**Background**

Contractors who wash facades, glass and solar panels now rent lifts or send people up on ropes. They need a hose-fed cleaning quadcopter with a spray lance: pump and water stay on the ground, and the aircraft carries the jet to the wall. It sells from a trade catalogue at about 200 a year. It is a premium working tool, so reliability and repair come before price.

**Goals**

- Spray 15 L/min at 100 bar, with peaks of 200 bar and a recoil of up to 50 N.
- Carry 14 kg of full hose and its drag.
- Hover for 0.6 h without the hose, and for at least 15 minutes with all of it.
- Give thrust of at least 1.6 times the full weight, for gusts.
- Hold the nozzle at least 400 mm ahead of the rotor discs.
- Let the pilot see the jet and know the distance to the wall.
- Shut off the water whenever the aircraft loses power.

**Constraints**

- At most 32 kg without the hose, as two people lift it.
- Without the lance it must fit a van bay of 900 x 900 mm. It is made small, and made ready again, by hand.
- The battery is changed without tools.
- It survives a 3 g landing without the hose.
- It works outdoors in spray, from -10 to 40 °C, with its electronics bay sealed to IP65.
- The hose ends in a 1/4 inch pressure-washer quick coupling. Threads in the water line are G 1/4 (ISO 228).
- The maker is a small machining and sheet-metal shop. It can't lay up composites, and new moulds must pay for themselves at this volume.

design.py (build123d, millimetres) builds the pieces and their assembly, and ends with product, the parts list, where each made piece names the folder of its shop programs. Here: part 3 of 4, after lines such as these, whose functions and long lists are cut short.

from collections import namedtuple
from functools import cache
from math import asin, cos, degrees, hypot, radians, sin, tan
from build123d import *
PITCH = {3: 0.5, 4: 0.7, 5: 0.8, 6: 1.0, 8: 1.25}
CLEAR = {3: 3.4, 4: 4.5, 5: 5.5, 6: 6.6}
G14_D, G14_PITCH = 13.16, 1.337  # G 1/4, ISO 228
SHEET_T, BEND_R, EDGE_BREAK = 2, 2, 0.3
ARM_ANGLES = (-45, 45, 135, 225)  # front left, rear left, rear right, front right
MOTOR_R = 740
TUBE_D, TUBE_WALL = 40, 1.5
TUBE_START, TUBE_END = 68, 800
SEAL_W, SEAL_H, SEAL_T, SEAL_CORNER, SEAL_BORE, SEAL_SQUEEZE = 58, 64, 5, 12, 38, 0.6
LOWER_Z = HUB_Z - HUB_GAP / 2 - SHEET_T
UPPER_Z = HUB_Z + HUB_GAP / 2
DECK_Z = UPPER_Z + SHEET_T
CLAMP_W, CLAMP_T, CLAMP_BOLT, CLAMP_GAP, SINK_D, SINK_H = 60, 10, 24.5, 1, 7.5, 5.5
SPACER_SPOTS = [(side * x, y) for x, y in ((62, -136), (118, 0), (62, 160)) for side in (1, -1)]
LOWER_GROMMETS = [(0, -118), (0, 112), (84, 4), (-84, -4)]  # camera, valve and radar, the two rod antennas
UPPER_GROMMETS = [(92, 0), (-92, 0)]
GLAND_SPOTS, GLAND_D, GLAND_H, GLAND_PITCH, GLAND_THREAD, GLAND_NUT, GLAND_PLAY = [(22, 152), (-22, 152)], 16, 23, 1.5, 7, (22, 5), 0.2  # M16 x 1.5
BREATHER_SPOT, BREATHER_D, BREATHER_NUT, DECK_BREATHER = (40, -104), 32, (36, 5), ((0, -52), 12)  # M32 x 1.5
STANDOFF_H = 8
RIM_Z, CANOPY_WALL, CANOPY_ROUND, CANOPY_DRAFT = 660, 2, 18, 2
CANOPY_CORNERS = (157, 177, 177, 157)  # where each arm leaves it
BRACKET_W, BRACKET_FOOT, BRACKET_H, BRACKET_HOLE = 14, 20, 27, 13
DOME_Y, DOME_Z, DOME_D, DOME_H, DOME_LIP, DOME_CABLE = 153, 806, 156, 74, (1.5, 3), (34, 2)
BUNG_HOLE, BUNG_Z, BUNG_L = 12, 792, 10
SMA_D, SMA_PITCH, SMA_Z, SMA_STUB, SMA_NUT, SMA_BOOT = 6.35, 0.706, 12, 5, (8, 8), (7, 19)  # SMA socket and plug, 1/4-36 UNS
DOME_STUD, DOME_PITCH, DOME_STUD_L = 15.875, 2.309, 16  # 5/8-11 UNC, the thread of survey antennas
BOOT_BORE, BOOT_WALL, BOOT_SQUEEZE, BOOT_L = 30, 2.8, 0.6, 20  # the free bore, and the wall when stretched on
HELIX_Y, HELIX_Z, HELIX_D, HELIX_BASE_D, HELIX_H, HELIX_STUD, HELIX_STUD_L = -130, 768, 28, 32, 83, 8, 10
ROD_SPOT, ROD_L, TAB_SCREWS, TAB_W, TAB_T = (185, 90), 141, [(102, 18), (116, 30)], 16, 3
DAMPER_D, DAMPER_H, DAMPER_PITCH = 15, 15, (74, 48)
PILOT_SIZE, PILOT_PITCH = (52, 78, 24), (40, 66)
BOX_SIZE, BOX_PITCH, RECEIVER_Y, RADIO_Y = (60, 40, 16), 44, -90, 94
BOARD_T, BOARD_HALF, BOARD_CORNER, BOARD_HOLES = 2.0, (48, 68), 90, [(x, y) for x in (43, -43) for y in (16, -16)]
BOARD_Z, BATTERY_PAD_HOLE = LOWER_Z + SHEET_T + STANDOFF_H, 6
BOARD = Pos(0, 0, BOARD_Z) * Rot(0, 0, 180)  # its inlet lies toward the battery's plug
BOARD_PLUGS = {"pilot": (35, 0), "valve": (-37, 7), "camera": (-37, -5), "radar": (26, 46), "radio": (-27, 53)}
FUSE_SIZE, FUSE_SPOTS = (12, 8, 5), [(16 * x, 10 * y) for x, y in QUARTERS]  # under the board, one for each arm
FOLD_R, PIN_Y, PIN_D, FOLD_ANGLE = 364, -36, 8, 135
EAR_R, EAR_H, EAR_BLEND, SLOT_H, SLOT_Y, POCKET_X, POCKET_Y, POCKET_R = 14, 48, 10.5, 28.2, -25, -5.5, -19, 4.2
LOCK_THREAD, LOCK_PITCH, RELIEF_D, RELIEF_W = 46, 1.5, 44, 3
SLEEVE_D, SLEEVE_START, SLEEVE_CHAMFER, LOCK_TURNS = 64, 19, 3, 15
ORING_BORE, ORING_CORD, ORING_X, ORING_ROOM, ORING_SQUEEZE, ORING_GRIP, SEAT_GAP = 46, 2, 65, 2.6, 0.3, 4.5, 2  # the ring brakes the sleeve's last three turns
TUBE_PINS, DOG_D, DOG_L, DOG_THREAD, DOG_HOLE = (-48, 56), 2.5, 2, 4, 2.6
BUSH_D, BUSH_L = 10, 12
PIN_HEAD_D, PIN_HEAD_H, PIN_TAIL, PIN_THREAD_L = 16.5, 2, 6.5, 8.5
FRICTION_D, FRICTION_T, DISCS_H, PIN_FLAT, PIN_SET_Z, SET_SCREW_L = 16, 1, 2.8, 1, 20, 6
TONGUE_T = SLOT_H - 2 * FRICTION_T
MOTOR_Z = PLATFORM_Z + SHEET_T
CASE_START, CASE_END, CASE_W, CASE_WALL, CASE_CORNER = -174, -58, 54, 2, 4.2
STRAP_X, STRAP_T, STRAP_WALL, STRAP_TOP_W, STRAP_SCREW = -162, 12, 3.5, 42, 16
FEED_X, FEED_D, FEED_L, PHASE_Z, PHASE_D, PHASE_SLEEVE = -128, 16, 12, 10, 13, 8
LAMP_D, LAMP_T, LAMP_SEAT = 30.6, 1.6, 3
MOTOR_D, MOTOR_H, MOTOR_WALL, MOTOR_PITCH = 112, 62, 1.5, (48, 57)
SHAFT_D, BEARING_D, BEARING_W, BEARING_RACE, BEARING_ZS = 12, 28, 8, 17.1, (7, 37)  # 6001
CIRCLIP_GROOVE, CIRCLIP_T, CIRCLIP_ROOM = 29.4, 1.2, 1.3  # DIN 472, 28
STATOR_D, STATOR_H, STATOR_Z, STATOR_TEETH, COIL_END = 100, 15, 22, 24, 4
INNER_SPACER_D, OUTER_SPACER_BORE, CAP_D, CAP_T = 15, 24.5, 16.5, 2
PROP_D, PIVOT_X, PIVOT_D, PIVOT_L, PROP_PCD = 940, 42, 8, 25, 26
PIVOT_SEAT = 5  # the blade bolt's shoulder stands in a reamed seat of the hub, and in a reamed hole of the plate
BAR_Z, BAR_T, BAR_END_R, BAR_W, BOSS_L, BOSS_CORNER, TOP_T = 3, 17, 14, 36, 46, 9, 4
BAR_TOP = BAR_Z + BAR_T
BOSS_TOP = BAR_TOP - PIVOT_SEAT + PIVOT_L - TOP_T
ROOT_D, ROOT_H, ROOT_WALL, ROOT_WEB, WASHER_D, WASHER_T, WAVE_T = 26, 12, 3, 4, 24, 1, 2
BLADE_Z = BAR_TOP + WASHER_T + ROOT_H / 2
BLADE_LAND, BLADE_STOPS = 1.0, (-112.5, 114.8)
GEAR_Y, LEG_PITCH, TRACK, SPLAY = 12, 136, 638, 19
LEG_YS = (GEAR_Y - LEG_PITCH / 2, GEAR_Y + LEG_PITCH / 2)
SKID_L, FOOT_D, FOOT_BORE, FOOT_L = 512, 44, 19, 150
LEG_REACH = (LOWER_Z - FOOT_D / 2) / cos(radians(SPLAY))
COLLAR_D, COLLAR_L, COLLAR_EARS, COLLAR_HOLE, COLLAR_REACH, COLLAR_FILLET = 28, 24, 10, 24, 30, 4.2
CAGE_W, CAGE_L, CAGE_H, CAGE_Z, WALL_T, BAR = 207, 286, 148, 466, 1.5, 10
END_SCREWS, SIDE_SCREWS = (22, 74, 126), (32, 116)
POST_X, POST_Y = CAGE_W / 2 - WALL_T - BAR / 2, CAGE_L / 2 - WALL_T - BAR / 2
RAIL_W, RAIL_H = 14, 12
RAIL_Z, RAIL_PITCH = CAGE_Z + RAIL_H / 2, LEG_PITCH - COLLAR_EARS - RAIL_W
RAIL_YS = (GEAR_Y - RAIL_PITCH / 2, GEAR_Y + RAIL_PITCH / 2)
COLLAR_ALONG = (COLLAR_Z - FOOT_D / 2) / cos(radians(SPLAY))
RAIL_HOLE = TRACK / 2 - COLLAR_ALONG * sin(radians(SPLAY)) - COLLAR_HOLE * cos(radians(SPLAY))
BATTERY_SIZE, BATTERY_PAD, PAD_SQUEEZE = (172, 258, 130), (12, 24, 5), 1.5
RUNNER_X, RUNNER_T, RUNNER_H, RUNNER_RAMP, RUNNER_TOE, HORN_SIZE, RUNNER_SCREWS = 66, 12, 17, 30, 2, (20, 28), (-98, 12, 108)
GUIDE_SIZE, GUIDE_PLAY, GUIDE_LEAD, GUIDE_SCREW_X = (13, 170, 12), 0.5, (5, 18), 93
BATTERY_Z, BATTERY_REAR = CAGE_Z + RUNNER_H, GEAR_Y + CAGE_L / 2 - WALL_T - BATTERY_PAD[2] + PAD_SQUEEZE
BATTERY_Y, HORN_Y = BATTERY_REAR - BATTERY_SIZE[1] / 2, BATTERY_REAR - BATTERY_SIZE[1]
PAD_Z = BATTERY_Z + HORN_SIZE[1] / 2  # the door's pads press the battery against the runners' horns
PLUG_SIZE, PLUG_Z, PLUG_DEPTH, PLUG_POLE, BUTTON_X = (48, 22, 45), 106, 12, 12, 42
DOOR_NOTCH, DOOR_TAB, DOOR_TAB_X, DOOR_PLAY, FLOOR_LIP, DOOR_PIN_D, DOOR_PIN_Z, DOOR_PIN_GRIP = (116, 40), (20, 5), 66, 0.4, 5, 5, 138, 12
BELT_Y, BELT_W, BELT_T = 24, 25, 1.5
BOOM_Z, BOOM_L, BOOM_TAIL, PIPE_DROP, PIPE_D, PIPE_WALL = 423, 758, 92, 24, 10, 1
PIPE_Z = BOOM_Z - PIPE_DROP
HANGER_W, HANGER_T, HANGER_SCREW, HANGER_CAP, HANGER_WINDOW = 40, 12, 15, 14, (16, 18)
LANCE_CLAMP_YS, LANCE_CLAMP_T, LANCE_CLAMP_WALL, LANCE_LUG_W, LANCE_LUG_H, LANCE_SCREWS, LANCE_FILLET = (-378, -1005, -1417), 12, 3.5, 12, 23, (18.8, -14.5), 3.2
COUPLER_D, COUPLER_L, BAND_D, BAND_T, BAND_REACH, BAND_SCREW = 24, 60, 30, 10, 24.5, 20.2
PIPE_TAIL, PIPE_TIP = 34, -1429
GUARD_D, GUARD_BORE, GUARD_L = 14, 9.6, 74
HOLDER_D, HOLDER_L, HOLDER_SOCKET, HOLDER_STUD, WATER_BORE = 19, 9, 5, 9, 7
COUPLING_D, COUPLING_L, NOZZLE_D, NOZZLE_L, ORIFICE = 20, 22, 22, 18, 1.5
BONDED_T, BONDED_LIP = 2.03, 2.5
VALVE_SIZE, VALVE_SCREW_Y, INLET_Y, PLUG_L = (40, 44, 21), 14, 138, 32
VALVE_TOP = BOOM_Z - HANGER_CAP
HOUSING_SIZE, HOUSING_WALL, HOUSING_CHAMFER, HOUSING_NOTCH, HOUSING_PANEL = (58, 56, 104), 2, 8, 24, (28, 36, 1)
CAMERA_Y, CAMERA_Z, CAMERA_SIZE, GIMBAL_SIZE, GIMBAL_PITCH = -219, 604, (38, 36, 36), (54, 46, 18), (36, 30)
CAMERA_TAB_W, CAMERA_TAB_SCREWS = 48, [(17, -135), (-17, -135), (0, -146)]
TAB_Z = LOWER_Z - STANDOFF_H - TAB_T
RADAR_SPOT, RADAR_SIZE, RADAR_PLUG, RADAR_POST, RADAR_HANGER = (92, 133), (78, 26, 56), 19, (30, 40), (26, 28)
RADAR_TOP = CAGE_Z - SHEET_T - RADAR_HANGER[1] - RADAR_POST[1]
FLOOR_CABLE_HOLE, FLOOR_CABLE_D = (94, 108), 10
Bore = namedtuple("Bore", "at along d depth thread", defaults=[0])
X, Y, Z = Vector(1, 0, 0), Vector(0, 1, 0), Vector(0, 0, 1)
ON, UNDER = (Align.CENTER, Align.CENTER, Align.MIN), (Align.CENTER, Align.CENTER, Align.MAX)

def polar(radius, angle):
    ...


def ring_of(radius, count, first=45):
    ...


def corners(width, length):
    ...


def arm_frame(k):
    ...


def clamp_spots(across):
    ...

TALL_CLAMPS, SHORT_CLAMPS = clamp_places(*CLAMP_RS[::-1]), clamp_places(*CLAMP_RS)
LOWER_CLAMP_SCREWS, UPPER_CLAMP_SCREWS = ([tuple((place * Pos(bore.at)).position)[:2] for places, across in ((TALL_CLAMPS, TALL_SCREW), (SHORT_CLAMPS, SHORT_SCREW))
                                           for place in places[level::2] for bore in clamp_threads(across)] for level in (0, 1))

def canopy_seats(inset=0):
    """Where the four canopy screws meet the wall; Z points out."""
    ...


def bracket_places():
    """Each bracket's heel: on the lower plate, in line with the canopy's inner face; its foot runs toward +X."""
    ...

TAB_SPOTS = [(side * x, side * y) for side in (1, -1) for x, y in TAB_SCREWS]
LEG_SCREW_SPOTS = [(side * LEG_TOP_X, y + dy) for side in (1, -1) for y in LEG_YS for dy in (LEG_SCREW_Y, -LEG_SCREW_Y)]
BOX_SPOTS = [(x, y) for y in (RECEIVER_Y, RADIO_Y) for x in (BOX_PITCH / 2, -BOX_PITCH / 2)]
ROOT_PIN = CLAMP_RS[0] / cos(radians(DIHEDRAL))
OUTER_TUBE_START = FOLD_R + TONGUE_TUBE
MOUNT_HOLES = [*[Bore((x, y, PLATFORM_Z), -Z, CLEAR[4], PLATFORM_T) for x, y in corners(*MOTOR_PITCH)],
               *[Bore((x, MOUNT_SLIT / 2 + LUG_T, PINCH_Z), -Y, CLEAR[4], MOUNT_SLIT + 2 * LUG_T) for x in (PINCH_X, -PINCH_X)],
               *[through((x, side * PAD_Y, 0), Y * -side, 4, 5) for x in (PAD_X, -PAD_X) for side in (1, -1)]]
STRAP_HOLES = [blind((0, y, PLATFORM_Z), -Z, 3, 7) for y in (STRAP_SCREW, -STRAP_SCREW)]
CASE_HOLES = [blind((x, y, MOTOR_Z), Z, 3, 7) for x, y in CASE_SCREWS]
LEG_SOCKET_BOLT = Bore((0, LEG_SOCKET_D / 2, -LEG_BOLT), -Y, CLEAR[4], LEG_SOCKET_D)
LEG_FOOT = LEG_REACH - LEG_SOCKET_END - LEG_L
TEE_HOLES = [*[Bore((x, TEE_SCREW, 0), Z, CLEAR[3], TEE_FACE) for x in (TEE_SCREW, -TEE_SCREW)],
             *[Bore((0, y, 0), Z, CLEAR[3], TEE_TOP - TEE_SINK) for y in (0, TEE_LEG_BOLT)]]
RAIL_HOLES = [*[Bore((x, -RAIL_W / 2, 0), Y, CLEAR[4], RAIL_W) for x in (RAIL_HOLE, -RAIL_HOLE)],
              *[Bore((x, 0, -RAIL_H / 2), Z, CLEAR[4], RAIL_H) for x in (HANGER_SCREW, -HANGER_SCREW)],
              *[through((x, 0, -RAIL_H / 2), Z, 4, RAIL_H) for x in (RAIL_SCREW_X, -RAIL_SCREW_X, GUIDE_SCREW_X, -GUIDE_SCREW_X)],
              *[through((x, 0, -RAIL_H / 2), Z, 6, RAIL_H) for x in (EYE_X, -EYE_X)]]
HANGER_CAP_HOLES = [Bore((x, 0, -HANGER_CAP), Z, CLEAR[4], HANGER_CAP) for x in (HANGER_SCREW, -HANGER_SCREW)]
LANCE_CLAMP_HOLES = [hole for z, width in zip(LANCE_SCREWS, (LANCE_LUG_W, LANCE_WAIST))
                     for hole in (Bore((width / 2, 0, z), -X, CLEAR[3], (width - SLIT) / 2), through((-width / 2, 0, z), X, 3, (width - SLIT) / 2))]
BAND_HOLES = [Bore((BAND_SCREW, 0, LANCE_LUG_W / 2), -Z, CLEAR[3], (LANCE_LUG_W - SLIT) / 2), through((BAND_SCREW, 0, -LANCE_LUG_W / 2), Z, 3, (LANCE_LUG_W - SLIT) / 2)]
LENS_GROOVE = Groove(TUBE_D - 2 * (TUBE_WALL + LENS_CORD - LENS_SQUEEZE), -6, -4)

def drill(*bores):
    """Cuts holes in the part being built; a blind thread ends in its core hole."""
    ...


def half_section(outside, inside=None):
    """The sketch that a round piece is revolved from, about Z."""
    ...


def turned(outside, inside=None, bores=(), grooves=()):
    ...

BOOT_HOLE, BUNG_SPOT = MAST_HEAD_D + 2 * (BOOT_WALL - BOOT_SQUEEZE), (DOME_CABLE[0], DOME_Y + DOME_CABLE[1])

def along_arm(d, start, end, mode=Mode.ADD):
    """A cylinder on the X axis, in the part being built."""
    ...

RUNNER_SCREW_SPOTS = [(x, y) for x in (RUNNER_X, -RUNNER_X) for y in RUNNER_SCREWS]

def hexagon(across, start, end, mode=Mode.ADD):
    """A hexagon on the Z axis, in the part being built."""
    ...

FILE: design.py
def cased_unit(size, holes, sockets):
    """A small electronic unit with tapped feet and a socket on each side named."""
    with BuildPart() as part:
        Box(*size, align=ON)
        fillet(part.edges().filter_by(Axis.Z), 4)
        chamfer(part.faces().sort_by(Axis.Z)[-1].edges(), 1.5)
        for side in sockets:
            with Locations((side * size[0] / 2, 0, size[2] / 2)):
                Box(6, size[1] - 14, 6)
        drill(*[Bore((x, y, 0), Z, 3, 8) for x, y in holes])
    return part.part


BOX_HOLES = [(BOX_PITCH / 2, 0), (-BOX_PITCH / 2, 0)]


def make_flight_controller():
    return cased_unit(PILOT_SIZE, corners(*PILOT_PITCH), (1, -1))


def make_receiver():
    return cased_unit(BOX_SIZE, BOX_HOLES, (1, -1))


def make_radio():
    return cased_unit(BOX_SIZE, BOX_HOLES, (1, -1))

def make_dome_antenna():
    """Its two shells meet in a lip at the waist."""
    (proud, lip), rim, waist = DOME_LIP, DOME_D / 2, 0.58 * DOME_H
    with BuildPart() as part:
        with BuildSketch(Plane.XZ):
            with BuildLine():
                Polyline((0, DOME_H), (0, 0), (19, 0), (22, 2), (35, 16), (39, 16), (41, 20))
                Spline((41, 20), (56, 24), (71, 33), (rim - proud, waist - lip))
                Polyline((rim - proud, waist - lip), (rim, waist - lip), (rim, waist), (rim - proud, waist))
                Spline((rim - proud, waist), (65, 57), (38, 69.5), (0, DOME_H), tangents=((-0.4, 1), (-1, 0)))
            make_face()
        revolve(axis=Axis.Z)
        with Locations((*DOME_CABLE, SMA_Z)):
            Cylinder(SMA_NUT[0] / 2, 8, align=ON)
            Cylinder(SMA_D / 2, SMA_STUB, align=UNDER)
        drill(Bore((0, 0, 0), Z, DOME_STUD, DOME_STUD_L + 2))
    return part.part


def make_dome_plug():
    """Its mouth is z = -1; it is pushed down through the bung while the dome is turned."""
    with BuildPart() as part:
        hexagon(SMA_NUT[0], -SMA_NUT[1], -1)
        with Locations((0, 0, -1)):
            Cylinder(SMA_BOOT[0] / 2, SMA_NUT[1] + SMA_BOOT[1] - 1, align=UNDER)
        drill(Bore((0, 0, 0), -Z, SMA_D, SMA_STUB))
    return part.part


def make_helix_antenna():
    return turned([(HELIX_BASE_D / 2, 0), (HELIX_BASE_D / 2, 22), (HELIX_D / 2, 25), (HELIX_D / 2 - 0.5, HELIX_H - 3), (HELIX_D / 2 - 3, HELIX_H)],
                  [(HELIX_STUD / 2, 0), (HELIX_STUD / 2, HELIX_STUD_L + 2), (0, HELIX_STUD_L + 2)])


def make_rod_antenna():
    """Hangs from z = 0 by its stud."""
    return turned([(2, -ROD_L), (3, 1 - ROD_L), (4.2, -60), (5, -58), (5, 0), (3, 0), (3, 7)])


GIMBAL_TOP = TAB_Z - STANDOFF_H - CAMERA_Z


def make_camera_gimbal():
    """The lamp bar and the arm that holds the tilt motor; the origin lies on the tilt axis."""
    side = CAMERA_SIZE[0] / 2 + 0.5
    with BuildPart() as part:
        with Locations((0, 0, GIMBAL_TOP)):
            Box(*GIMBAL_SIZE, align=UNDER)
        chamfer(part.edges().filter_by(Axis.Z), 3)
        with BuildSketch(Plane.YZ.offset(side)):
            with Locations((0, GIMBAL_TOP / 4)):
                SlotCenterToCenter(GIMBAL_TOP / 2 - 4, 26, rotation=90)
            Circle(14)
        extrude(amount=GIMBAL_SIZE[0] / 2 - side)
        along_arm(8.1, side, side + 6, Mode.SUBTRACT)
        drill(*[Bore((x, y, GIMBAL_TOP), -Z, 3, 8) for x, y in corners(*GIMBAL_PITCH)], *[Bore((x, -GIMBAL_SIZE[1] / 2, GIMBAL_TOP - 9), Y, 10, 1.5) for x in (15, -15)])
    return part.part


def make_camera_head():
    with BuildPart() as part:
        Box(*CAMERA_SIZE)
        fillet(part.edges(), 6)
        along_arm(8, 0, CAMERA_SIZE[0] / 2 + 6)
        drill(Bore((0, -CAMERA_SIZE[1] / 2, 0), Y, 16, 0.8), Bore((0, -CAMERA_SIZE[1] / 2, 0), Y, 8, 2))
    return part.part


def make_radar():
    """Looks toward -Y; the origin is the middle of its top."""
    with BuildPart() as part:
        Box(*RADAR_SIZE, align=UNDER)
        fillet(part.edges(), 3)
        with Locations(Pos(RADAR_SIZE[0] / 2, 0, 4 - RADAR_SIZE[2] / 2) * Rot(0, 90, 0)):
            Cylinder(12, 8, align=ON)
            Cylinder(8, RADAR_PLUG, align=ON)
        drill(Bore((0, 0, 0), -Z, 5, 12))
    return part.part


def make_battery():
    """Socket, on/off button and hand grip are on the face toward the door."""
    rear = BATTERY_SIZE[1] / 2
    with BuildPart() as part:
        Box(*BATTERY_SIZE, align=ON)
        fillet(part.edges().filter_by(Axis.Z), 10)
        chamfer(part.edges().filter_by(Plane.XY), 2)
        with Locations(Pos(0, rear - PLUG_DEPTH, PLUG_Z) * Rot(-90, 0, 0)):
            Box(*PLUG_SIZE, align=ON, mode=Mode.SUBTRACT)
        with Locations(Pos(BUTTON_X, rear, PLUG_Z) * Rot(-90, 0, 0)):
            Cylinder(8, 2, align=ON)
        with Locations((0, rear, BATTERY_SIZE[2] / 2)):
            Box(90, 40, 24, mode=Mode.SUBTRACT)
    return part.part


def make_battery_plug():
    with BuildPart() as part:
        Box(PLUG_SIZE[0] + 0.04, *PLUG_SIZE[1:], align=ON)
        chamfer(part.edges().filter_by(Plane.XY), 1)
    return part.part


def make_arm_fuse():
    with BuildPart() as part:
        Box(*FUSE_SIZE, align=ON)
    return part.part


def make_battery_belt():
    """Runs over the battery and under the floor; z = 0 is the floor's underside."""
    height = BATTERY_Z + BATTERY_SIZE[2] - CAGE_Z + SHEET_T
    with BuildPart() as part:
        with BuildSketch(Plane.XZ), Locations((0, height / 2)):
            RectangleRounded(BATTERY_SIZE[0] + 2 * BELT_T, height + 2 * BELT_T, BELT_T + 0.5)
            RectangleRounded(BATTERY_SIZE[0], height, 0.5, mode=Mode.SUBTRACT)
        extrude(amount=BELT_W / 2, both=True)
    return part.part


PORT_Z, PORT_DEPTH, COIL_SIZE = PIPE_Z - VALVE_TOP, 12, (21, 36, 50)


def make_water_valve():
    width, length, height = VALVE_SIZE
    with BuildPart() as part:
        Box(*VALVE_SIZE, align=UNDER)
        with Locations((0, 0, -height)):
            Cylinder(7, COIL_SIZE[2] + 14, align=UNDER)
        with Locations((0, 0, -height - 4)):
            Box(*COIL_SIZE, align=UNDER)
        drill(Bore((0, -length / 2, PORT_Z), Y, WATER_BORE, length), *[Bore((0, side * length / 2, PORT_Z), Y * -side, G14_D, PORT_DEPTH) for side in (1, -1)])
        drill(*[Bore((x, 0, 0), -Z, CLEAR[4], height) for x in (HANGER_SCREW, -HANGER_SCREW)])
        drill(*[Bore((side * width / 2, y, PORT_Z), X * -side, 3, 9) for side in (1, -1) for y in (VALVE_SCREW_Y, -VALVE_SCREW_Y)])
    return part.part


STUD_L = HOLDER_STUD + BONDED_T
VALVE_FRONT, VALVE_REAR = RAIL_YS[1] - VALVE_SIZE[1] / 2, RAIL_YS[1] + VALVE_SIZE[1] / 2
ELBOW_REACH, ELBOW_DROP = INLET_Y - VALVE_REAR - BONDED_T, 20


def make_pipe_fitting():
    with BuildPart() as part:
        revolve(half_section([(G14_D / 2, -STUD_L), (G14_D / 2, 0), (8, 0), (8, 30)]), Axis.Z)
        hexagon(19, 0, 6)
        hexagon(19, 14, 29)
        drill(Bore((0, 0, -STUD_L), Z, WATER_BORE, 40), Bore((0, 0, VALVE_FRONT - BONDED_T - PIPE_TAIL), Z, PIPE_D, 30))
    return part.part


def make_inlet_elbow():
    """Its stud points to -Z, its port to +Y."""
    with BuildPart() as part:
        revolve(half_section([(G14_D / 2, -STUD_L), (G14_D / 2, 0), (7.5, 0), (7.5, ELBOW_REACH)]), Axis.Z)
        hexagon(19, 0, 6)
        with Locations(Pos(0, ELBOW_DROP, ELBOW_REACH) * Rot(90, 0, 0)):
            Cylinder(9.5, ELBOW_DROP + 9, align=ON)
        drill(Bore((0, 0, -STUD_L), Z, WATER_BORE, STUD_L + ELBOW_REACH), Bore((0, ELBOW_DROP, ELBOW_REACH), -Y, WATER_BORE, ELBOW_DROP + 4),
              Bore((0, ELBOW_DROP, ELBOW_REACH), -Y, G14_D, PORT_DEPTH))
    return part.part


def make_hose_plug():
    """The male half of a 1/4 inch pressure-washer quick coupling."""
    with BuildPart() as part:
        revolve(half_section([(G14_D / 2, -STUD_L), (G14_D / 2, 0), (6, 0), (6, 14), (4.8, 15), (4.8, 18), (6, 19), (6, PLUG_L - 1), (5, PLUG_L)]), Axis.Z)
        hexagon(19, 0, 6)
        drill(Bore((0, 0, -STUD_L), Z, WATER_BORE, STUD_L + PLUG_L))
    return part.part


def make_nozzle_coupling():
    return turned([(COUPLING_D / 2 - 0.5, 0), (COUPLING_D / 2 - 0.5, 8), (COUPLING_D / 2, 8.5), (COUPLING_D / 2, COUPLING_L - 1), (COUPLING_D / 2 - 1, COUPLING_L)],
                  [(G14_D / 2, 0), (G14_D / 2, HOLDER_STUD + 1), (WATER_BORE / 2, HOLDER_STUD + 1), (WATER_BORE / 2, 11), (6, 11), (6, 16), (5, 17), (5, 18), (6, 19),
                   (6, COUPLING_L)])


def make_nozzle():
    """Its plug sits in the coupling; the slot across its orifice spreads the jet to 25 degrees."""
    plug = 11 - COUPLING_L
    with BuildPart() as part:
        revolve(half_section([(6, plug), (6, plug + 5), (5, plug + 6), (5, plug + 7), (6, plug + 8), (6, 2), (NOZZLE_D / 2 - 3, 2), (NOZZLE_D / 2, 5),
                              (NOZZLE_D / 2, NOZZLE_L - 1), (NOZZLE_D / 2 - 1, NOZZLE_L)],
                             [(WATER_BORE / 2, plug), (WATER_BORE / 2, 7), (ORIFICE / 2, 10), (ORIFICE / 2, 12), (4.5, 12), (4.5, NOZZLE_L)]), Axis.Z)
        with Locations((0, 0, 12)):
            Box(7, 1, 0.8, align=UNDER, mode=Mode.SUBTRACT)
    return part.part


# ======== Where each copy stands

FLIP = Rot(180, 0, 0)
OUTWARD = Rot(0, 90, 0)  # turns a piece's Z along the arm
ARMS = [arm_frame(k) for k in range(4)]
SEALS = [arm * Pos(reach - SEAL_SQUEEZE, 0, 0) * OUTWARD for arm, reach in zip(ARMS, CANOPY_CORNERS)]
FOLDS = [arm * Pos(FOLD_R, 0, 0) for arm in ARMS]
MOUNTS = [arm * Pos(MOTOR_R, 0, 0) for arm in ARMS]
MOTORS = [mount * Pos(0, 0, MOTOR_Z) for mount in MOUNTS]
ROTORS = [motor * Pos(0, 0, MOTOR_H) * Rot(0, 0, 90) for motor in MOTORS]
PIVOTS = [rotor * Rot(0, 0, turn) * Pos(PIVOT_X, 0, 0) for rotor in ROTORS for turn in (0, 180)]
HANDS = (-1, 1, -1, 1)  # 1: anticlockwise from above
LEGS = [Pos(side * TRACK / 2, y, FOOT_D / 2) * Rot(0, 0, 90 - 90 * side) * Rot(0, -SPLAY, 0) for side in (1, -1) for y in LEG_YS]
SKIDS = [Pos(side * TRACK / 2, GEAR_Y, FOOT_D / 2) * Rot(0, -side * SPLAY, 0) * Rot(90, 0, 0) for side in (1, -1)]
TEES = [leg * Rot(0, 0, turn) * Rot(90, 0, 0) for leg in LEGS for turn in (90, -90)]
COLLARS = [leg * Pos(0, 0, COLLAR_ALONG) for leg in LEGS]
RAILS = [Pos(0, y, RAIL_Z) for y in RAIL_YS]
HANGERS = [Pos(0, y, BOOM_Z) for y in RAIL_YS]
LANCE_CLAMPS = [Pos(0, y, BOOM_Z) for y in LANCE_CLAMP_YS]
BANDS = [Pos(0, BOOM_TAIL - BOOM_L + way * (COUPLER_L / 2 - BAND_T), BOOM_Z) * Rot(0, turn, 0) for way, turn in ((1, 0), (-1, 180))]
CAGE = Pos(0, GEAR_Y, CAGE_Z)
FLOOR_Z = CAGE_Z - SHEET_T
CAGE_FRONT, CAGE_DOOR = (CAGE * Rot(0, 0, turn) * Pos(0, WALL_T - CAGE_L / 2, 0) * Rot(90, 0, 0) for turn in (0, 180))
CAGE_SIDES = [CAGE * Rot(0, 0, turn) * Pos(0, WALL_T - CAGE_W / 2, 0) * Rot(90, 0, 0) for turn in (90, -90)]
VALVE = Pos(0, RAIL_YS[1], VALVE_TOP)
CAMERA = Pos(0, CAMERA_Y, CAMERA_Z)
TRAY_Z = DECK_Z + DAMPER_H
HOLDER_Y = PIPE_TIP + HOLDER_SOCKET
COUPLING_Y = HOLDER_Y - HOLDER_L - BONDED_T


def forward(y, z=PIPE_Z):
    """On the lance, with Z toward the nozzle."""
    return Pos(0, y, z) * Rot(90, 0, 0)


def each(frames, *places):
    return [frame * place for frame in frames for place in places]


def level(spots, z, turn=Pos()):
    return [Pos(x, y, z) * turn for x, y in spots]


def facing(at, way):
    """A place whose Z points that way."""
    return Plane(at, z_dir=way).location


def heads(bores, lift=0):
    """Where the screws of these holes bear, so far before each mouth."""
    return [facing(Vector(bore.at) - bore.along * lift, -bore.along) for bore in bores]


def tails(bores):
    """Where the nuts stand, at the far end of these holes."""
    return [facing(Vector(bore.at) + bore.along * bore.depth, bore.along) for bore in bores]


WATER_SEALS = [forward(VALVE_FRONT), forward(VALVE_REAR) * FLIP, Pos(0, INLET_Y, PIPE_Z - ELBOW_DROP) * FLIP, forward(HOLDER_Y - HOLDER_L)]
GIMBAL_SPOTS = [(x, CAMERA_Y + y) for x, y in corners(*GIMBAL_PITCH)]
ROD_SPOTS = [ROD_SPOT, (-ROD_SPOT[0], -ROD_SPOT[1])]
PLACES = {
    "Lower plate": [Pos(0, 0, LOWER_Z)],
    "Upper plate": [Pos(0, 0, UPPER_Z)],
    "Tall root clamp": TALL_CLAMPS,
    "Short root clamp": SHORT_CLAMPS,
    "Root bolt, thread lock": level(clamp_spots(CLAMP_BOLT), UPPER_Z - SINK_H),
    "Root nut": level(clamp_spots(CLAMP_BOLT), LOWER_Z, FLIP),
    "Hub spacer": level(SPACER_SPOTS, LOWER_Z + SHEET_T),
    "Plate screw, thread lock": level(SPACER_SPOTS + LOWER_CLAMP_SCREWS, LOWER_Z, FLIP) + level(SPACER_SPOTS + UPPER_CLAMP_SCREWS, DECK_Z),
    "Hub grommet": level(LOWER_GROMMETS, LOWER_Z + SHEET_T) + level(UPPER_GROMMETS, DECK_Z),
    "Cable gland": level(GLAND_SPOTS, LOWER_Z, FLIP),
    "Gland nut": level(GLAND_SPOTS, LOWER_Z + SHEET_T),
    "Membrane vent": level([BREATHER_SPOT], LOWER_Z, FLIP),
    "Vent nut": level([BREATHER_SPOT], LOWER_Z + SHEET_T),
    "Key hole plug": [Pos(0, DOME_Y, LOWER_Z + SHEET_T)],
    "Belly seal": [Pos(0, 0, LOWER_Z)],
    "Power board": [BOARD],
    "Arm fuse": level(FUSE_SPOTS, BOARD_Z, FLIP),
    "Standoff": level(BOARD_HOLES, LOWER_Z + SHEET_T) + level(TAB_SPOTS + CAMERA_TAB_SCREWS, TAB_Z + TAB_T) + level(GIMBAL_SPOTS, TAB_Z - STANDOFF_H),
    "Standoff screw": level(BOARD_HOLES, BOARD_Z + BOARD_T) + level(TAB_SPOTS + CAMERA_TAB_SCREWS, LOWER_Z + SHEET_T),
    "Gimbal screw, nylon patch": level(GIMBAL_SPOTS, TAB_Z + TAB_T),
    "Standoff nut": level(BOARD_HOLES, LOWER_Z, FLIP) + level(TAB_SPOTS + CAMERA_TAB_SCREWS, TAB_Z, FLIP),
    "Canopy": [Pos()],
    "Canopy gasket": [Pos(0, 0, DECK_Z)],
    "Canopy bracket": bracket_places(),
    "Bracket screw": each(bracket_places(), Pos(BRACKET_HOLE, 0, SHEET_T)),
    "Bracket nut": each(bracket_places(), Pos(BRACKET_HOLE, 0, -SHEET_T) * FLIP),
    "Canopy nut": [seat * FLIP for seat in canopy_seats(CANOPY_WALL + SHEET_T)],
    "Canopy screw, nylon patch": canopy_seats(),
    "Damper plate": each(level(corners(*DAMPER_PITCH), DECK_Z), Pos(), Pos(0, 0, DAMPER_H) * FLIP),
    "Damper rubber": level(corners(*DAMPER_PITCH), DECK_Z),
    "Damper screw, thread lock": level(corners(*DAMPER_PITCH), UPPER_Z, FLIP) + level(corners(*DAMPER_PITCH), TRAY_Z + SHEET_T),
    "Avionics tray": [Pos(0, 0, TRAY_Z)],
    "Flight controller": [Pos(0, 0, TRAY_Z + SHEET_T)],
    "Receiver": [Pos(0, RECEIVER_Y, DECK_Z)],
    "Radio": [Pos(0, RADIO_Y, DECK_Z)],
    "Avionics screw, thread lock": level(corners(*PILOT_PITCH), TRAY_Z, FLIP) + level(BOX_SPOTS, UPPER_Z, FLIP),
    "Rear mast": [Pos(0, DOME_Y, DECK_Z)],
    "Front mast": [Pos(0, HELIX_Y, DECK_Z)],
    "Mast screw, thread lock": level([(0, DOME_Y), (0, HELIX_Y)], UPPER_Z, FLIP),
    "Dome antenna": [Pos(0, DOME_Y, DOME_Z)],
    "Helix antenna": [Pos(0, HELIX_Y, HELIX_Z)],
    "Antenna boot": [Pos(0, DOME_Y, DOME_Z - BOOT_L - 1), Pos(0, HELIX_Y, HELIX_Z + 1)],
    "Cable bung": [Pos(*BUNG_SPOT, BUNG_Z)],
    "Dome plug": [Pos(*BUNG_SPOT, DOME_Z + SMA_Z)],
    "Antenna tab": [Pos(0, 0, TAB_Z) * Rot(0, 0, turn) for turn in (0, 180)],
    "Rod antenna": level(ROD_SPOTS, TAB_Z),
    "Antenna nut, thread lock": level(ROD_SPOTS, TAB_Z + TAB_T),
    "Camera tab": [Pos(0, 0, TAB_Z)],
    "Camera gimbal": [CAMERA],
    "Camera head": [CAMERA],
    "Inner tube": each(ARMS, Pos(TUBE_START, 0, 0)),
    "Mouth bush": each(ARMS, Pos(TUBE_START, 0, 0) * OUTWARD),
    "Front arm seal": [SEALS[0], SEALS[3]],
    "Rear arm seal": SEALS[1:3],
    "Fold fork": FOLDS,
    "Fold tongue": FOLDS,
    "Fold bush": each(FOLDS, Pos(0, PIN_Y, TONGUE_T / 2) * FLIP, Pos(0, PIN_Y, -TONGUE_T / 2)),
    "Fold pin": each(FOLDS, Pos(0, PIN_Y, 0)),
    "Friction washer": each(FOLDS, Pos(0, PIN_Y, -SLOT_H / 2), Pos(0, PIN_Y, TONGUE_T / 2)),
    "Disc spring pack": each(FOLDS, Pos(0, PIN_Y, SLOT_H / 2)),
    "Pin nut, thread lock": each(FOLDS, Pos(0, PIN_Y, -EAR_H / 2) * FLIP),
    "Pin set screw, thread lock": each(FOLDS, facing((0, PIN_Y - PIN_HEAD_D / 2 + PIN_FLAT - SET_SCREW_L, PIN_SET_Z), -Y)),
    "Tube pin, thread lock": each(ARMS, *[place * Pos(0, 0, TUBE_D / 2 + DOG_THREAD)
                                          for place in (*each([Pos(FOLD_R + x, 0, 0) for x in TUBE_PINS], Pos(), FLIP), Pos(ROOT_PIN, 0, 0))]),
    "Lock ring": each(FOLDS, Pos(ORING_X, 0, 0) * OUTWARD),
    "Lock sleeve": each(FOLDS, OUTWARD),
    "Outer tube": each(ARMS, Pos(OUTER_TUBE_START, 0, 0)),
    "Motor mount": MOUNTS,
    "Pinch screw": each(MOUNTS, *heads(MOUNT_HOLES[4:6])),
    "Pinch nut": each(MOUNTS, *tails(MOUNT_HOLES[4:6])),
    "Locating screw, thread lock": each(MOUNTS, *heads(MOUNT_HOLES[6:])),
    "Controller tray": MOUNTS,
    "Tray grommet": each(MOUNTS, Pos(FEED_X, 0, MOTOR_Z)),
    "Controller strap": each(MOUNTS, Pos(STRAP_X, 0, 0)),
    "Strap screw, thread lock": each(MOUNTS, *each([Pos(STRAP_X, 0, 0)], *heads(STRAP_HOLES, SHEET_T))),
    "Controller case": MOUNTS,
    "Speed controller": MOUNTS,
    "Case screw, thread lock": each(MOUNTS, *heads(CASE_HOLES, SHEET_T)),
    "Lead sleeve": each(MOUNTS, Pos(CASE_END - CASE_WALL - 1, 0, MOTOR_Z + PHASE_Z) * OUTWARD),
    "Lamp lens": each(ARMS, Pos(TUBE_END, 0, 0) * OUTWARD),
    "Lens ring": each(ARMS, Pos(TUBE_END + (LENS_GROOVE.start + LENS_GROOVE.end) / 2, 0, 0) * OUTWARD),
    "Lamp board": each(ARMS, Pos(TUBE_END + LAMP_SEAT - LAMP_T, 0, 0) * OUTWARD),
    "Motor base": MOTORS,
    "Motor screw, thread lock": each(MOUNTS, *tails(MOUNT_HOLES[:4])),
    "Motor stator": MOTORS,
    "Motor winding": MOTORS,
    "Bearing outer ring": each(MOTORS, *[Pos(0, 0, z) for z in BEARING_ZS]),
    "Bearing inner ring": each(MOTORS, *[Pos(0, 0, z) for z in BEARING_ZS]),
    "Outer spacer": each(MOTORS, Pos(0, 0, BEARING_ZS[0] + BEARING_W)),
    "Inner spacer": each(MOTORS, Pos(0, 0, BEARING_ZS[0] + BEARING_W)),
    "Bearing circlip": each(MOTORS, Pos(0, 0, BEARING_ZS[0] - CIRCLIP_T)),
    "Motor bell": MOTORS,
    "Magnet ring": MOTORS,
    "Motor shaft": MOTORS,
    "Shaft cap": each(MOTORS, Pos(0, 0, BEARING_ZS[0] - CAP_T)),
    "Shaft screw, thread lock": each(MOTORS, Pos(0, 0, BEARING_ZS[0] - CAP_T) * FLIP),
    "Propeller hub": ROTORS,
    "Propeller plate": each(ROTORS, Pos(0, 0, BOSS_TOP)),
    "Propeller screw, thread lock": each(ROTORS, *level(ring_of(PROP_PCD / 2, 4), BOSS_TOP + TOP_T)),
    "Clockwise blade": [pivot * Pos(0, 0, BLADE_Z) for n, pivot in enumerate(PIVOTS) if HANDS[n // 2] < 0],
    "Anticlockwise blade": [pivot * Pos(0, 0, BLADE_Z) for n, pivot in enumerate(PIVOTS) if HANDS[n // 2] > 0],
    "Blade washer": each(PIVOTS, Pos(0, 0, BAR_TOP), Pos(0, 0, BLADE_Z + ROOT_H / 2)),
    "Wave spring": each(PIVOTS, Pos(0, 0, BLADE_Z + ROOT_H / 2 + WASHER_T)),
    "Blade bush": each(PIVOTS, Pos(0, 0, BLADE_Z - BUSH_L / 2)),
    "Blade bolt": each(PIVOTS, Pos(0, 0, BAR_TOP - PIVOT_SEAT)),
    "Leg socket": each(LEGS, Pos(0, 0, LEG_REACH)),
    "Socket screw, thread lock": level(LEG_SCREW_SPOTS, LOWER_Z + SHEET_T),
    "Leg": each(LEGS, Pos(0, 0, LEG_FOOT)),
    "Leg bolt": each(each(LEGS, Pos(0, 0, LEG_REACH)), *heads([LEG_SOCKET_BOLT])),
    "Leg nut": each(each(LEGS, Pos(0, 0, LEG_REACH)), *tails([LEG_SOCKET_BOLT])),
    "Leg collar": COLLARS,
    "Collar screw": [facing((x, y + out * COLLAR_EARS / 2, RAIL_Z), Y * out) for x in (RAIL_HOLE, -RAIL_HOLE) for y, out in zip(LEG_YS, (-1, 1))],
    "Collar nut": [facing((x, y - out * RAIL_W / 2, RAIL_Z), Y * -out) for x in (RAIL_HOLE, -RAIL_HOLE) for y, out in zip(RAIL_YS, (-1, 1))],
    "Tee half": TEES,
    "Tee screw": each(TEES[::2], *tails(TEE_HOLES[:2])),
    "Tee bolt": each(TEES[::2], *tails(TEE_HOLES[2:])),
    "Tee nut": each(TEES[1::2], *tails(TEE_HOLES)),
    "Skid": each(SKIDS, Pos(0, 0, -SKID_L / 2)),
    "Foot sleeve": each(SKIDS, Pos(0, 0, SKID_L / 2 - FOOT_L), FLIP * Pos(0, 0, SKID_L / 2 - FOOT_L)),
    "Cage floor": [CAGE * Pos(0, 0, -SHEET_T)],
    "Floor grommet": [Pos(*FLOOR_CABLE_HOLE, CAGE_Z)],
    "Cage rail": RAILS,
    "Rail screw, thread lock": each(RAILS, *heads(RAIL_HOLES[4:6], SHEET_T)),
    "Hose eye": each(RAILS[:1], *heads(RAIL_HOLES[8:], SHEET_T)),
    "Cage post": each([CAGE], *level(corners(2 * POST_X, 2 * POST_Y), 0)),
    "Cage front": [CAGE_FRONT],
    "Cage side": CAGE_SIDES,
    "Cage door": [CAGE_DOOR],
    "Cage screw, thread lock": (each([CAGE], *level(corners(2 * POST_X, 2 * POST_Y), -SHEET_T,
                                                    FLIP)) + each([CAGE_FRONT], *level([(x, z) for x in (POST_X, -POST_X) for z in END_SCREWS], WALL_T))
                   + each(CAGE_SIDES, *level([(x, z) for x in (POST_Y, -POST_Y) for z in SIDE_SCREWS], WALL_T))),
    "Door pin": each([CAGE_DOOR], *level([(x, DOOR_PIN_Z) for x in (POST_X, -POST_X)], WALL_T)),
    "Battery runner": [Plane((x - RUNNER_T / 2, 0, CAGE_Z), x_dir=Y, z_dir=X).location for x in (RUNNER_X, -RUNNER_X)],
    "Runner screw": level(RUNNER_SCREW_SPOTS, FLOOR_Z, FLIP),
    "Battery guide": [CAGE * Rot(0, 0, turn) * Pos(GUIDE_SCREW_X, 0, RAIL_H) for turn in (0, 180)],
    "Guide screw, thread lock": each([CAGE], *level(corners(2 * GUIDE_SCREW_X, RAIL_PITCH), RAIL_H + GUIDE_SIZE[2])),
    "Battery pad": [Pos(x, GEAR_Y + CAGE_L / 2 - WALL_T, PAD_Z) * Rot(90, 0, 0) for x in (RUNNER_X, -RUNNER_X)],
    "Battery": [Pos(0, BATTERY_Y, BATTERY_Z)],
    "Battery plug": [Pos(0, BATTERY_REAR - PLUG_DEPTH, BATTERY_Z + PLUG_Z) * Rot(-90, 0, 0)],
    "Battery belt": [Pos(0, BELT_Y, FLOOR_Z)],
    "Radar hanger": [Pos(*RADAR_SPOT, FLOOR_Z - RADAR_HANGER[1])],
    "Radar post": [Pos(*RADAR_SPOT, RADAR_TOP)],
    "Radar": [Pos(*RADAR_SPOT, RADAR_TOP)],
    "Radar screw, nylon patch": [Pos(*RADAR_SPOT, CAGE_Z)],
    "Boom hanger": HANGERS,
    "Hanger screw, thread lock": each(RAILS, *tails(RAIL_HOLES[2:4])),
    "Hanger cap": HANGERS,
    "Cap screw, thread lock": each(HANGERS[:1], *heads(HANGER_CAP_HOLES)),
    "Valve screw, thread lock": each(HANGERS[1:], *heads(HANGER_CAP_HOLES, VALVE_SIZE[2])),
    "Boom": [forward(BOOM_TAIL - n * BOOM_L, BOOM_Z) for n in range(2)],
    "Boom plug": [forward(BOOM_TAIL, BOOM_Z) * FLIP, forward(BOOM_TAIL - 2 * BOOM_L, BOOM_Z)],
    "Boom coupler": [forward(BOOM_TAIL - BOOM_L + COUPLER_L / 2, BOOM_Z)],
    "Coupler band": BANDS,
    "Band screw, thread lock": each(BANDS, *heads(BAND_HOLES[:1])),
    "Lance clamp": LANCE_CLAMPS,
    "Lug screw, thread lock": each(LANCE_CLAMPS, *heads(LANCE_CLAMP_HOLES[:1])),
    "Waist screw, thread lock": each(LANCE_CLAMPS, *heads(LANCE_CLAMP_HOLES[2:3])),
    "Water pipe": [forward(PIPE_TAIL)],
    "Pipe guard": [forward(LANCE_CLAMP_YS[2] + LANCE_CLAMP_T / 2 + GUARD_L)],
    "Nozzle holder": [forward(HOLDER_Y)],
    "Nozzle coupling": [forward(COUPLING_Y)],
    "Nozzle": [forward(COUPLING_Y - COUPLING_L)],
    "Water valve": [VALVE],
    "Pipe fitting": [forward(VALVE_FRONT - BONDED_T)],
    "Inlet elbow": [forward(VALVE_REAR + BONDED_T) * FLIP],
    "Hose plug": [Pos(0, INLET_Y, PIPE_Z - ELBOW_DROP - BONDED_T) * FLIP],
    "Bonded seal ring": WATER_SEALS,
    "Bonded seal lip": each(WATER_SEALS, Pos(0, 0, (BONDED_T - BONDED_LIP) / 2)),
    "Valve housing": [VALVE],
    "Housing screw, nylon patch": [VALVE * facing((side * HOUSING_SIZE[0] / 2, y, PORT_Z), X * side) for side in (1, -1) for y in (VALVE_SCREW_Y, -VALVE_SCREW_Y)],
}


def placed(name, piece):
    return [place * piece for place in PLACES[name]]


# ======== The product

AL6061, AL7075, AL5052, STAINLESS = "aluminium 6061-T6", "aluminium 7075-T6", "aluminium 5052-H32", "stainless steel 303"
BLACK, CARBON = "#2a2a2c anodised aluminium", "#3c3c3e anodised aluminium"


def made(folder, material, finish, **more):
    return {"folder": folder, "material": material, "finish": finish, **more}


def fastener(name, finish="stainless steel"):
    return {"bought": name, "finish": finish}


def unit(name, material, finish, grams, *threads, **more):
    return {"bought": name, "material": material, "finish": finish, "grams": grams, **({"threads": list(threads)} if threads else {}), **more}


def xyz(point):
    return [round(v, 3) for v in Vector(point)]


def thread(male, d, start, end, pitch=None):
    return {"male": male, "d": d, "pitch": pitch or PITCH[d], "from": xyz(start), "to": xyz(end)}


def g14(male, start, end):
    return thread(male, G14_D, start, end, G14_PITCH)


def spot(frame, x=0, y=0, z=0):
    return xyz((frame * Pos(x, y, z)).position)


def way(frame, local=Z):
    return [round(v, 6) for v in (frame * Pos(local)).position - frame.position]


def copies(name, which=slice(None)):
    return [f"{name}-{n + 1}" for n in range(len(PLACES[name]))][which]


def of_arm(k, name, which=slice(None)):
    """The copies of a piece that belong to one of the four arms or legs."""
    count = len(PLACES[name]) // 4
    return copies(name, slice(k * count, (k + 1) * count))[which]


def place_of(copy):
    name, _, number = copy.rpartition("-")
    return PLACES[name][int(number) - 1]


def put(names, local=Z, travel=90):
    """Steps that bring these copies in, each from a side of its own."""
    sides = {}
    for copy in names:
        sides.setdefault(tuple(way(place_of(copy), local)), []).append(copy)
    return [{"put": alike, "from": list(side), "travel": travel} for side, alike in sides.items()]


def put_unit(names, local=Z, travel=90):
    return [{"put": names, "from": way(place_of(names[0]), local), "travel": travel}]


def group(name, steps):
    return {"group": name, "steps": [{"put": steps[0]["put"]}, *steps[1:]]}


def aside(name, steps, side, travel):
    """A group that is built on the bench and then goes in as one."""
    return [group(name, steps), {"put": [f"@{name}"], "from": xyz(side) if isinstance(side, Vector) else side, "travel": travel}]


def blade_of(n):
    return f"{'Clockwise' if HANDS[n // 2] < 0 else 'Anticlockwise'} blade-{n // 4 * 2 + n % 2 + 1}"


ARM_SEALS = ("Front arm seal-1", "Rear arm seal-1", "Rear arm seal-2", "Front arm seal-2")
FIRST, SECOND, EVEN, ODD = slice(0, 1), slice(1, 2), slice(0, None, 2), slice(1, None, 2)


def motor_steps(k):
    def own(name, which=slice(None)):
        return of_arm(k, name, which)

    bell = put(own("Motor bell")) + put(own("Motor shaft")) + put(own("Magnet ring"), -Z, 30)
    return [*put(own("Motor base")), *put_unit(own("Bearing outer ring", SECOND) + own("Bearing inner ring", SECOND), -Z, 55), *put(own("Outer spacer"), -Z, 50),
            *put(own("Inner spacer"), -Z, 50),
            *put_unit(own("Bearing outer ring", FIRST) + own("Bearing inner ring", FIRST), -Z, 25), *put(own("Bearing circlip"), -Z, 15),
            *put_unit(own("Motor stator") + own("Motor winding"), Z, 40),
            *aside(f"bell {k + 1}", bell, way(MOTORS[k]), 50), *put(own("Shaft cap"), -Z, 15), *put(own("Shaft screw, thread lock"), Z, 20)]


def mount_steps(k):
    def own(name):
        return of_arm(k, name)

    tray = [*put(own("Controller tray")), *put(own("Controller strap"), -Z, 20), *put(own("Strap screw, thread lock"), Z, 15)]
    return [*put(own("Motor mount")), *aside(f"tray {k + 1}", tray, way(MOUNTS[k]), 60)]


def drive_steps(k):
    """Motor and controller are plugged together on the bench, through the case's open underside; they go on and come off as one, with the arm in place."""
    case = put(of_arm(k, "Controller case")) + put(of_arm(k, "Speed controller"), -Z, 40)
    return [*motor_steps(k), *put(of_arm(k, "Lead sleeve"), -Z, 10), *aside(f"controller {k + 1}", case, way(MOUNTS[k], -X), 20)]

def arm_steps(k):
    def own(name, which=slice(None)):
        return of_arm(k, name, which)

    outer = [*put(own("Fold tongue")), *put(own("Fold bush"), -Z, 40), *put(own("Outer tube"), X, 45), *put(own("Tube pin, thread lock", slice(2, 4)), Z, 15)]
    lamp = put(own("Lamp lens")) + put(own("Lamp board"), -Z, 20) + put(own("Lens ring"), -Z, 10)
    out = way(ARMS[k], X)
    return [*put(own("Inner tube")), *put([ARM_SEALS[k]], -Z, 130), *put(own("Mouth bush"), -Z, 10), *put(own("Fold fork"), X, 50),
            *put(own("Tube pin, thread lock", slice(0, 2)), Z, 15), *put(own("Friction washer", FIRST), X, 30), *aside(f"outer arm {k + 1}", outer, out, 70),
            *put(own("Friction washer", SECOND), Z, 20), *put(own("Disc spring pack"), Z, 20), *put(own("Fold pin"), Z, 65), *put(own("Pin nut, thread lock"), Z, 15),
            *put(own("Pin set screw, thread lock"), Z, 15), *put(own("Lock ring"), Z, 380), *put(own("Lock sleeve"), Z, 430),
            *aside(f"mount {k + 1}", mount_steps(k), out, 250), *put(own("Tray grommet"), Z, 20), *aside(f"drive {k + 1}", drive_steps(k), way(MOUNTS[k]), 50),
            *put(own("Motor screw, thread lock"), Z, 80), *put(own("Case screw, thread lock"), Z, 50), *put(own("Locating screw, thread lock"), Z, 15),
            *put(own("Pinch screw"), Z, 40), *put(own("Pinch nut"), Z, 25), *aside(f"lamp {k + 1}", lamp, out, 20)]


def root_steps(k):
    """Each arm is pinned and clamped before it is let go."""
    return [*aside(f"arm {k + 1}", arm_steps(k), way(ARMS[k]), 70), *put(of_arm(k, "Tall root clamp", SECOND) + of_arm(k, "Short root clamp", SECOND), -Z, 40),
            *put(of_arm(k, "Tube pin, thread lock", slice(4, 5)), Z, 15), *put(of_arm(k, "Root bolt, thread lock"), Z, 70),
            {"put": of_arm(k, "Root nut"), "path": [[0, 0, -7.6], xyz(polar(12, ARM_ANGLES[k]))]}]


def propeller_steps(k):
    def own(name, which=slice(None)):
        return of_arm(k, name, which)

    blades = [step for n in (2 * k, 2 * k + 1) for step in aside(f"bushed blade {n + 1}", put([blade_of(n)]) + put([f"Blade bush-{n + 1}"], Z, 20), way(ROTORS[k]), 40)]
    return [*put(own("Propeller hub"), Z, 20), *put(own("Blade washer", EVEN), Z, 25), *blades, *put(own("Blade washer", ODD), Z, 10), *put(own("Wave spring"), Z, 10),
            *put(own("Propeller plate"), Z, 10), *put(own("Blade bolt"), Z, 45), *put(own("Propeller screw, thread lock"), Z, 55)]


def deck_steps():
    dampers = [step for n in range(4) for step in put_unit([f"Damper rubber-{n + 1}", *of_arm(n, "Damper plate")], Z, 20)]
    pilot = put(copies("Avionics tray")) + put(copies("Flight controller"), Z, 10) + put(copies("Avionics screw, thread lock", slice(4)), Z, 15)
    return [*put(copies("Upper plate")), *put(copies("Hub grommet", slice(4, 6)), Z, 10), *dampers, *put(copies("Damper screw, thread lock", slice(4)), Z, 10),
            *aside("pilot", pilot, Z, 20), *put(copies("Damper screw, thread lock", slice(4, 8)), Z, 30),
            *put(copies("Receiver") + copies("Radio"), Z, 45), *put(copies("Avionics screw, thread lock", slice(4, 8)), Z, 15),
            *put(copies("Rear mast") + copies("Front mast"), Z, 50), *put(copies("Mast screw, thread lock"), Z, 15)]


def hub_steps():
    brackets = [step for n in range(4) for step in aside(f"bracket {n + 1}", put(of_arm(n, "Canopy bracket")) + put(of_arm(n, "Canopy nut"), Z, 20), Z, 20)]
    camera = [*put_unit(copies("Camera gimbal") + copies("Camera head")), *put(copies("Standoff", slice(11, 15)), Z, 10), *put(copies("Camera tab"), Z, 10),
              *put(copies("Gimbal screw, nylon patch"), Z, 20)]
    return [{"put": copies("Lower plate")}, *put(copies("Belly seal"), -Z, 10), *put(copies("Hub grommet", slice(4)), Z, 10), *put(copies("Key hole plug"), -Z, 10),
            *put(copies("Cable gland") + copies("Membrane vent"), Z, 15), *put(copies("Gland nut") + copies("Vent nut"), Z, 15),
            *put(copies("Tall root clamp", EVEN) + copies("Short root clamp", EVEN), Z, 30), *put(copies("Plate screw, thread lock", slice(6, 22)), Z, 15),
            *put(copies("Leg socket"), -Z, 20), *put(copies("Socket screw, thread lock"), Z, 15),
            *put(copies("Standoff", slice(4)), Z, 10), *aside("board", put(copies("Power board")) + put(copies("Arm fuse"), Z, 10), Z, 10), *put(copies("Standoff screw", slice(4)), Z, 20),
            *put(copies("Standoff nut", slice(4)), Z, 15),
            *put(copies("Standoff screw", slice(4, 11)), Z, 20), *put(copies("Standoff", slice(4, 11)), -Z, 25), *put(copies("Antenna tab"), -Z, 45),
            *aside("camera", camera, -Z, 20), *put(copies("Standoff nut", slice(4, 11)), Z, 15),
            *brackets, *put(copies("Bracket screw"), Z, 35), *put(copies("Bracket nut"), Z, 15), *put(copies("Hub spacer"), Z, 30),
            *put(copies("Plate screw, thread lock", slice(6)), Z, 15), *[step for k in range(4) for step in root_steps(k)],
            *aside("deck", deck_steps(), Z, 20), *put(copies("Plate screw, thread lock", slice(22, None)), Z, 15)]


def gear_steps():
    cage = [*put(copies("Cage floor")), *put(copies("Floor grommet"), Z, 10), *put(copies("Cage rail"), Z, 10), *put(copies("Rail screw, thread lock"), Z, 15),
            *put(copies("Hose eye"), Z, 20), *put(copies("Boom hanger"), -Z, 45), *put(copies("Hanger screw, thread lock"), Z, 25),
            *put(copies("Battery runner"), Y, 20), *put(copies("Runner screw"), Z, 20),
            *put(copies("Battery guide"), Z, 10), *put(copies("Guide screw, thread lock"), Z, 25),
            *put(copies("Cage post"), Z, 20), *put(copies("Cage screw, thread lock", slice(4)), Z, 50), *put(copies("Radar screw, nylon patch"), Z, 160),
            *put(copies("Radar hanger"), -Z, 60), *put(copies("Radar post"), -Z, 60), *put(copies("Radar"), -Z, 20),
            *put(copies("Cage front"), Z, 20), *put(copies("Cage side"), Y, 150), *put(copies("Cage screw, thread lock", slice(4, None)), Z, 15)]
    return [*put(copies("Leg"), -Z, 40), *put(copies("Leg bolt"), Z, 40), *put(copies("Leg nut"), Z, 15), *put(copies("Leg collar"), -Z, 500),
            *aside("cage", cage, -Z, 200), *put(copies("Collar screw"), Z, 30), *put(copies("Collar nut"), Z, 15),
            *put(copies("Tee half", ODD), Z, 20), *[{"put": [f"Skid-{n + 1}"], "from": way(LEGS[2 * n], X), "travel": 25} for n in range(2)],
            *put(copies("Tee half", EVEN), Z, 20),
            *put(copies("Tee screw") + copies("Tee bolt"), Z, 35), *put(copies("Tee nut"), Z, 15), *put(copies("Foot sleeve"), Z, 160)]


def lance_steps():
    def seal(n):
        return put_unit([f"Bonded seal ring-{n}", f"Bonded seal lip-{n}"], Z, 20)

    valve = [*put(copies("Water valve")), *seal(1), *put(copies("Pipe fitting"), Z, 20), *seal(2), *put(copies("Inlet elbow"), Z, 20), *seal(3),
             *put(copies("Hose plug"), Z, 20), *put(["Hanger cap-2"], Z, 10)]
    return [*put(copies("Water pipe")), *put(copies("Nozzle holder"), Z, 15), *put(["Lance clamp-3"], Y, 1480), *put(copies("Pipe guard"), -Z, 1470),
            *put(["Lance clamp-2"], Y, 1070), *put(["Boom-2"], Z, 770),
            *put(copies("Boom coupler"), -Z, 40), *[{"put": [band], "from": xyz(Y), "travel": 70} for band in copies("Coupler band")[::-1]],
            *put(["Lance clamp-1"], Y, 440), *put(["Boom-1"], -Z, 770), *put(["Hanger cap-1"], Y, 160), *put(copies("Boom plug"), Z, 20),
            *put(copies("Band screw, thread lock") + copies("Lug screw, thread lock") + copies("Waist screw, thread lock"), Z, 25), *aside("valve", valve, Y, 80),
            *seal(4), *put_unit(copies("Nozzle coupling") + copies("Nozzle"), Z, 20)]


def order_of_assembly():
    return [*hub_steps(), *gear_steps(), *aside("lance", lance_steps(), -Z, 40), *put(copies("Cap screw, thread lock") + copies("Valve screw, thread lock"), Z, 50),
            *put(copies("Valve housing"), -Z, 110), *put(copies("Housing screw, nylon patch"), Z, 25),
            *put(copies("Rod antenna"), -Z, 15), *put(copies("Antenna nut, thread lock"), Z, 12), *put(copies("Canopy gasket"), Z, 100),
            *put(copies("Helix antenna"), Z, 20), *put(copies("Antenna boot"), Z, 90),
            *put(copies("Canopy"), Z, 200), *put(copies("Cable bung"), Z, 15), *put(copies("Dome plug"), Z, 25), *put(copies("Canopy screw, nylon patch"), Z, 15),
            *put(copies("Dome antenna"), Z, 25), *[step for k in range(4) for step in propeller_steps(k)],
            *put(copies("Battery"), Y, 280), {"put": copies("Battery belt"), "in_place": "threaded"},
            group("door", put(copies("Cage door")) + put(copies("Battery pad"), Z, 10)),
            {"put": ["@door"], "turn": {"at": spot(CAGE_DOOR, z=WALL_T), "axis": xyz(-X), "angle": 10}, "path": [[0, 1, DOOR_TAB[1] + 1], [0, 30, 0]]},
            *put(copies("Door pin"), Z, 25), *put(copies("Battery plug"), Z, 25)]


def arm_bodies(k):
    def own(*names):
        return [copy for name in names for copy in of_arm(k, name)]

    outer = own("Fold tongue", "Fold bush", "Lock ring", "Outer tube", "Motor mount", "Pinch screw", "Pinch nut", "Locating screw, thread lock", "Controller tray",
                "Tray grommet", "Controller strap", "Strap screw, thread lock", "Controller case",
                "Speed controller", "Case screw, thread lock", "Lead sleeve", "Lamp lens", "Lens ring", "Lamp board", "Motor base", "Motor screw, thread lock",
                "Motor stator", "Motor winding", "Bearing outer ring", "Outer spacer", "Bearing circlip")
    rotor = own("Motor bell", "Magnet ring", "Motor shaft", "Bearing inner ring", "Inner spacer", "Shaft cap", "Shaft screw, thread lock", "Propeller hub",
                "Propeller plate", "Propeller screw, thread lock", "Blade washer", "Wave spring", "Blade bolt")
    return {f"arm {k + 1}": outer + of_arm(k, "Tube pin, thread lock", slice(2, 4)), f"lock {k + 1}": own("Lock sleeve"), f"rotor {k + 1}": rotor,
            **{f"blade {n + 1}": [blade_of(n), f"Blade bush-{n + 1}"] for n in (2 * k, 2 * k + 1)}}


UNLOCKED = 360 * LOCK_TURNS
STOWED = {f"blade {n + 1}": 90 * (-1) ** n for n in range(8)}


def arm_joints(k):
    n, blades = k + 1, (2 * k, 2 * k + 1)
    # The sleeve locks the straight arm; folded, or anywhere between, the friction washers hold it.
    # The sleeve runs off its thread after about seven turns, stays on the arm, and is slid the rest of its range by hand
    return [{"name": f"fold {n}", "type": "hinge", "on": "frame", "moves": f"arm {n}", "at": spot(FOLDS[k], y=PIN_Y), "axis": way(ARMS[k], -Z), "range": [0, FOLD_ANGLE],
             "after": {f"lock {n}": UNLOCKED, **STOWED}, "holds_by": [f"Friction washer-{2 * n}", f"Fold tongue-{n}"]},
            {"name": f"lock {n}", "type": "screw", "on": f"arm {n}", "moves": f"lock {n}", "at": spot(FOLDS[k]), "axis": way(ARMS[k], X), "pitch": LOCK_PITCH,
             "range": [0, UNLOCKED], "comes_out": True,
             "holds_by": [f"Lock ring-{n}", f"Lock sleeve-{n}"]},
            {"name": f"rotor {n}", "type": "hinge", "on": f"arm {n}", "moves": f"rotor {n}", "at": spot(MOTORS[k], z=STATOR_Z), "axis": way(MOTORS[k], Z * HANDS[k])},
            *[{"name": f"blade {b + 1}", "type": "hinge", "on": f"rotor {n}", "moves": f"blade {b + 1}", "at": spot(PIVOTS[b], z=BLADE_Z), "axis": way(PIVOTS[b]),
               "range": sorted(HANDS[k] * stop for stop in BLADE_STOPS), "holds_by": [f"Blade washer-{2 * b + 2}", blade_of(b)]} for b in blades]]


def arm_joins(k):
    pairs = [("Inner tube", "Fold fork", "glue"), ("Outer tube", "Fold tongue", "glue"), ("Fold bush", "Fold tongue", "press"), ("Outer tube", "Motor mount", "clamp"),
             ("Speed controller", "Controller case", "glue"), ("Lead sleeve", "Motor base", "press"), ("Lens ring", "Outer tube", "press"),
             ("Lens ring", "Lamp lens", "press"), ("Mouth bush", "Inner tube", "press"), ("Lamp board", "Lamp lens", "glue"), ("Motor stator", "Motor base", "glue"),
             ("Magnet ring", "Motor bell", "glue"),
             ("Motor shaft", "Motor bell", "press"), ("Tray grommet", "Controller tray", "press"), ("Bearing inner ring", "Motor shaft", "press"),
             ("Leg", "Leg socket", "clamp"), ("Leg", "Leg collar", "clamp"), ("Canopy nut", "Canopy bracket", "press")]
    return [[f"Inner tube-{k + 1}", ARM_SEALS[k], "press"], *[[f"Blade bush-{n + 1}", blade_of(n), "press"] for n in (2 * k, 2 * k + 1)],
            *[[a, b, how] for first, second, how in pairs for a in of_arm(k, first) for b in of_arm(k, second)]]


def frame_joins():
    return [["Belly seal-1", "Lower plate-1", "glue"], ["Canopy gasket-1", "Upper plate-1", "glue"],
            *[[fuse, "Power board-1", "glue"] for fuse in copies("Arm fuse")],  # soldered
            ["Antenna boot-1", "Rear mast-1", "press"], ["Antenna boot-2", "Helix antenna-1", "press"], ["Cable bung-1", "Canopy-1", "press"],
            *[[pad, "Cage door-1", "glue"] for pad in copies("Battery pad")],
            *[[pin, post, "snap"] for pin, post in zip(copies("Door pin"), copies("Cage post", EVEN)[::-1])],
            *[[foot, f"Skid-{n // 2 + 1}", "press"] for n, foot in enumerate(copies("Foot sleeve"))], ["Nozzle holder-1", "Water pipe-1", "weld"],
            ["Pipe fitting-1", "Water pipe-1", "crimp"], ["Pipe guard-1", "Water pipe-1", "press"],
            *[[plug, boom, "press"] for plug, boom in zip(copies("Boom plug"), copies("Boom"))],
            *[[clamp, tube_, "clamp"] for clamp, boom in zip(copies("Lance clamp"), ("Boom-1", "Boom-2", "Boom-2")) for tube_ in (boom, "Water pipe-1")],
            *[[band, "Boom coupler-1", "clamp"] for band in copies("Coupler band")], *[[boom, "Boom coupler-1", "clamp"] for boom in copies("Boom")],
            *[[tee, f"Leg-{n // 2 + 1}", "clamp"] for n, tee in enumerate(copies("Tee half"))], ["Battery plug-1", "Battery-1", "press"],
            ["Battery belt-1", "Battery-1", "tie"]]


RED_LEAD, BLACK_LEAD, WHITE_LEAD = "#b02018 plastic", "black rubber", "white plastic"
BOARD_TOP, PLUG_TOP, POWER_PLUG_TOP = BOARD_Z + BOARD_T, BOARD_Z + BOARD_T + 8, BOARD_Z + BOARD_T + 20
POWER_PIN, BUNDLE = 3.6, (3.2, 2.4)
LOOP_R, LOOP_BACK, LOOP_SWING = 30, 15, 30  # the battery's leads swing rearward under their glands, clear of the door's edge
WORLD_PLUGS = {name: (-x, -y) for name, (x, y) in BOARD_PLUGS.items()}  # the board lies turned by half a turn
SLACK_START, SLACK_RAMP, SLACK_STEP, SLACK_STEPS, SLACK_R = 104, 36, 16, 10, 11.5
PILOT_PORT, BOX_PORT = (PILOT_SIZE[0] / 2 + 3, TRAY_Z + SHEET_T + PILOT_SIZE[2] / 2), (BOX_SIZE[0] / 2 + 3, DECK_Z + BOX_SIZE[2] / 2)


def run(*stations, body="frame", frame=Pos()):
    return [[body, spot(frame, *at), way(frame, Vector(heading).normalized())] for at, heading in stations]


def cable(d, finish, *runs):
    return {"d": d, "finish": finish, "through": [station for part in runs for station in part]}


def off_board(x, y, top=PLUG_TOP):
    return run(((x, y, BOARD_TOP), Z), ((x, y, top), Z))
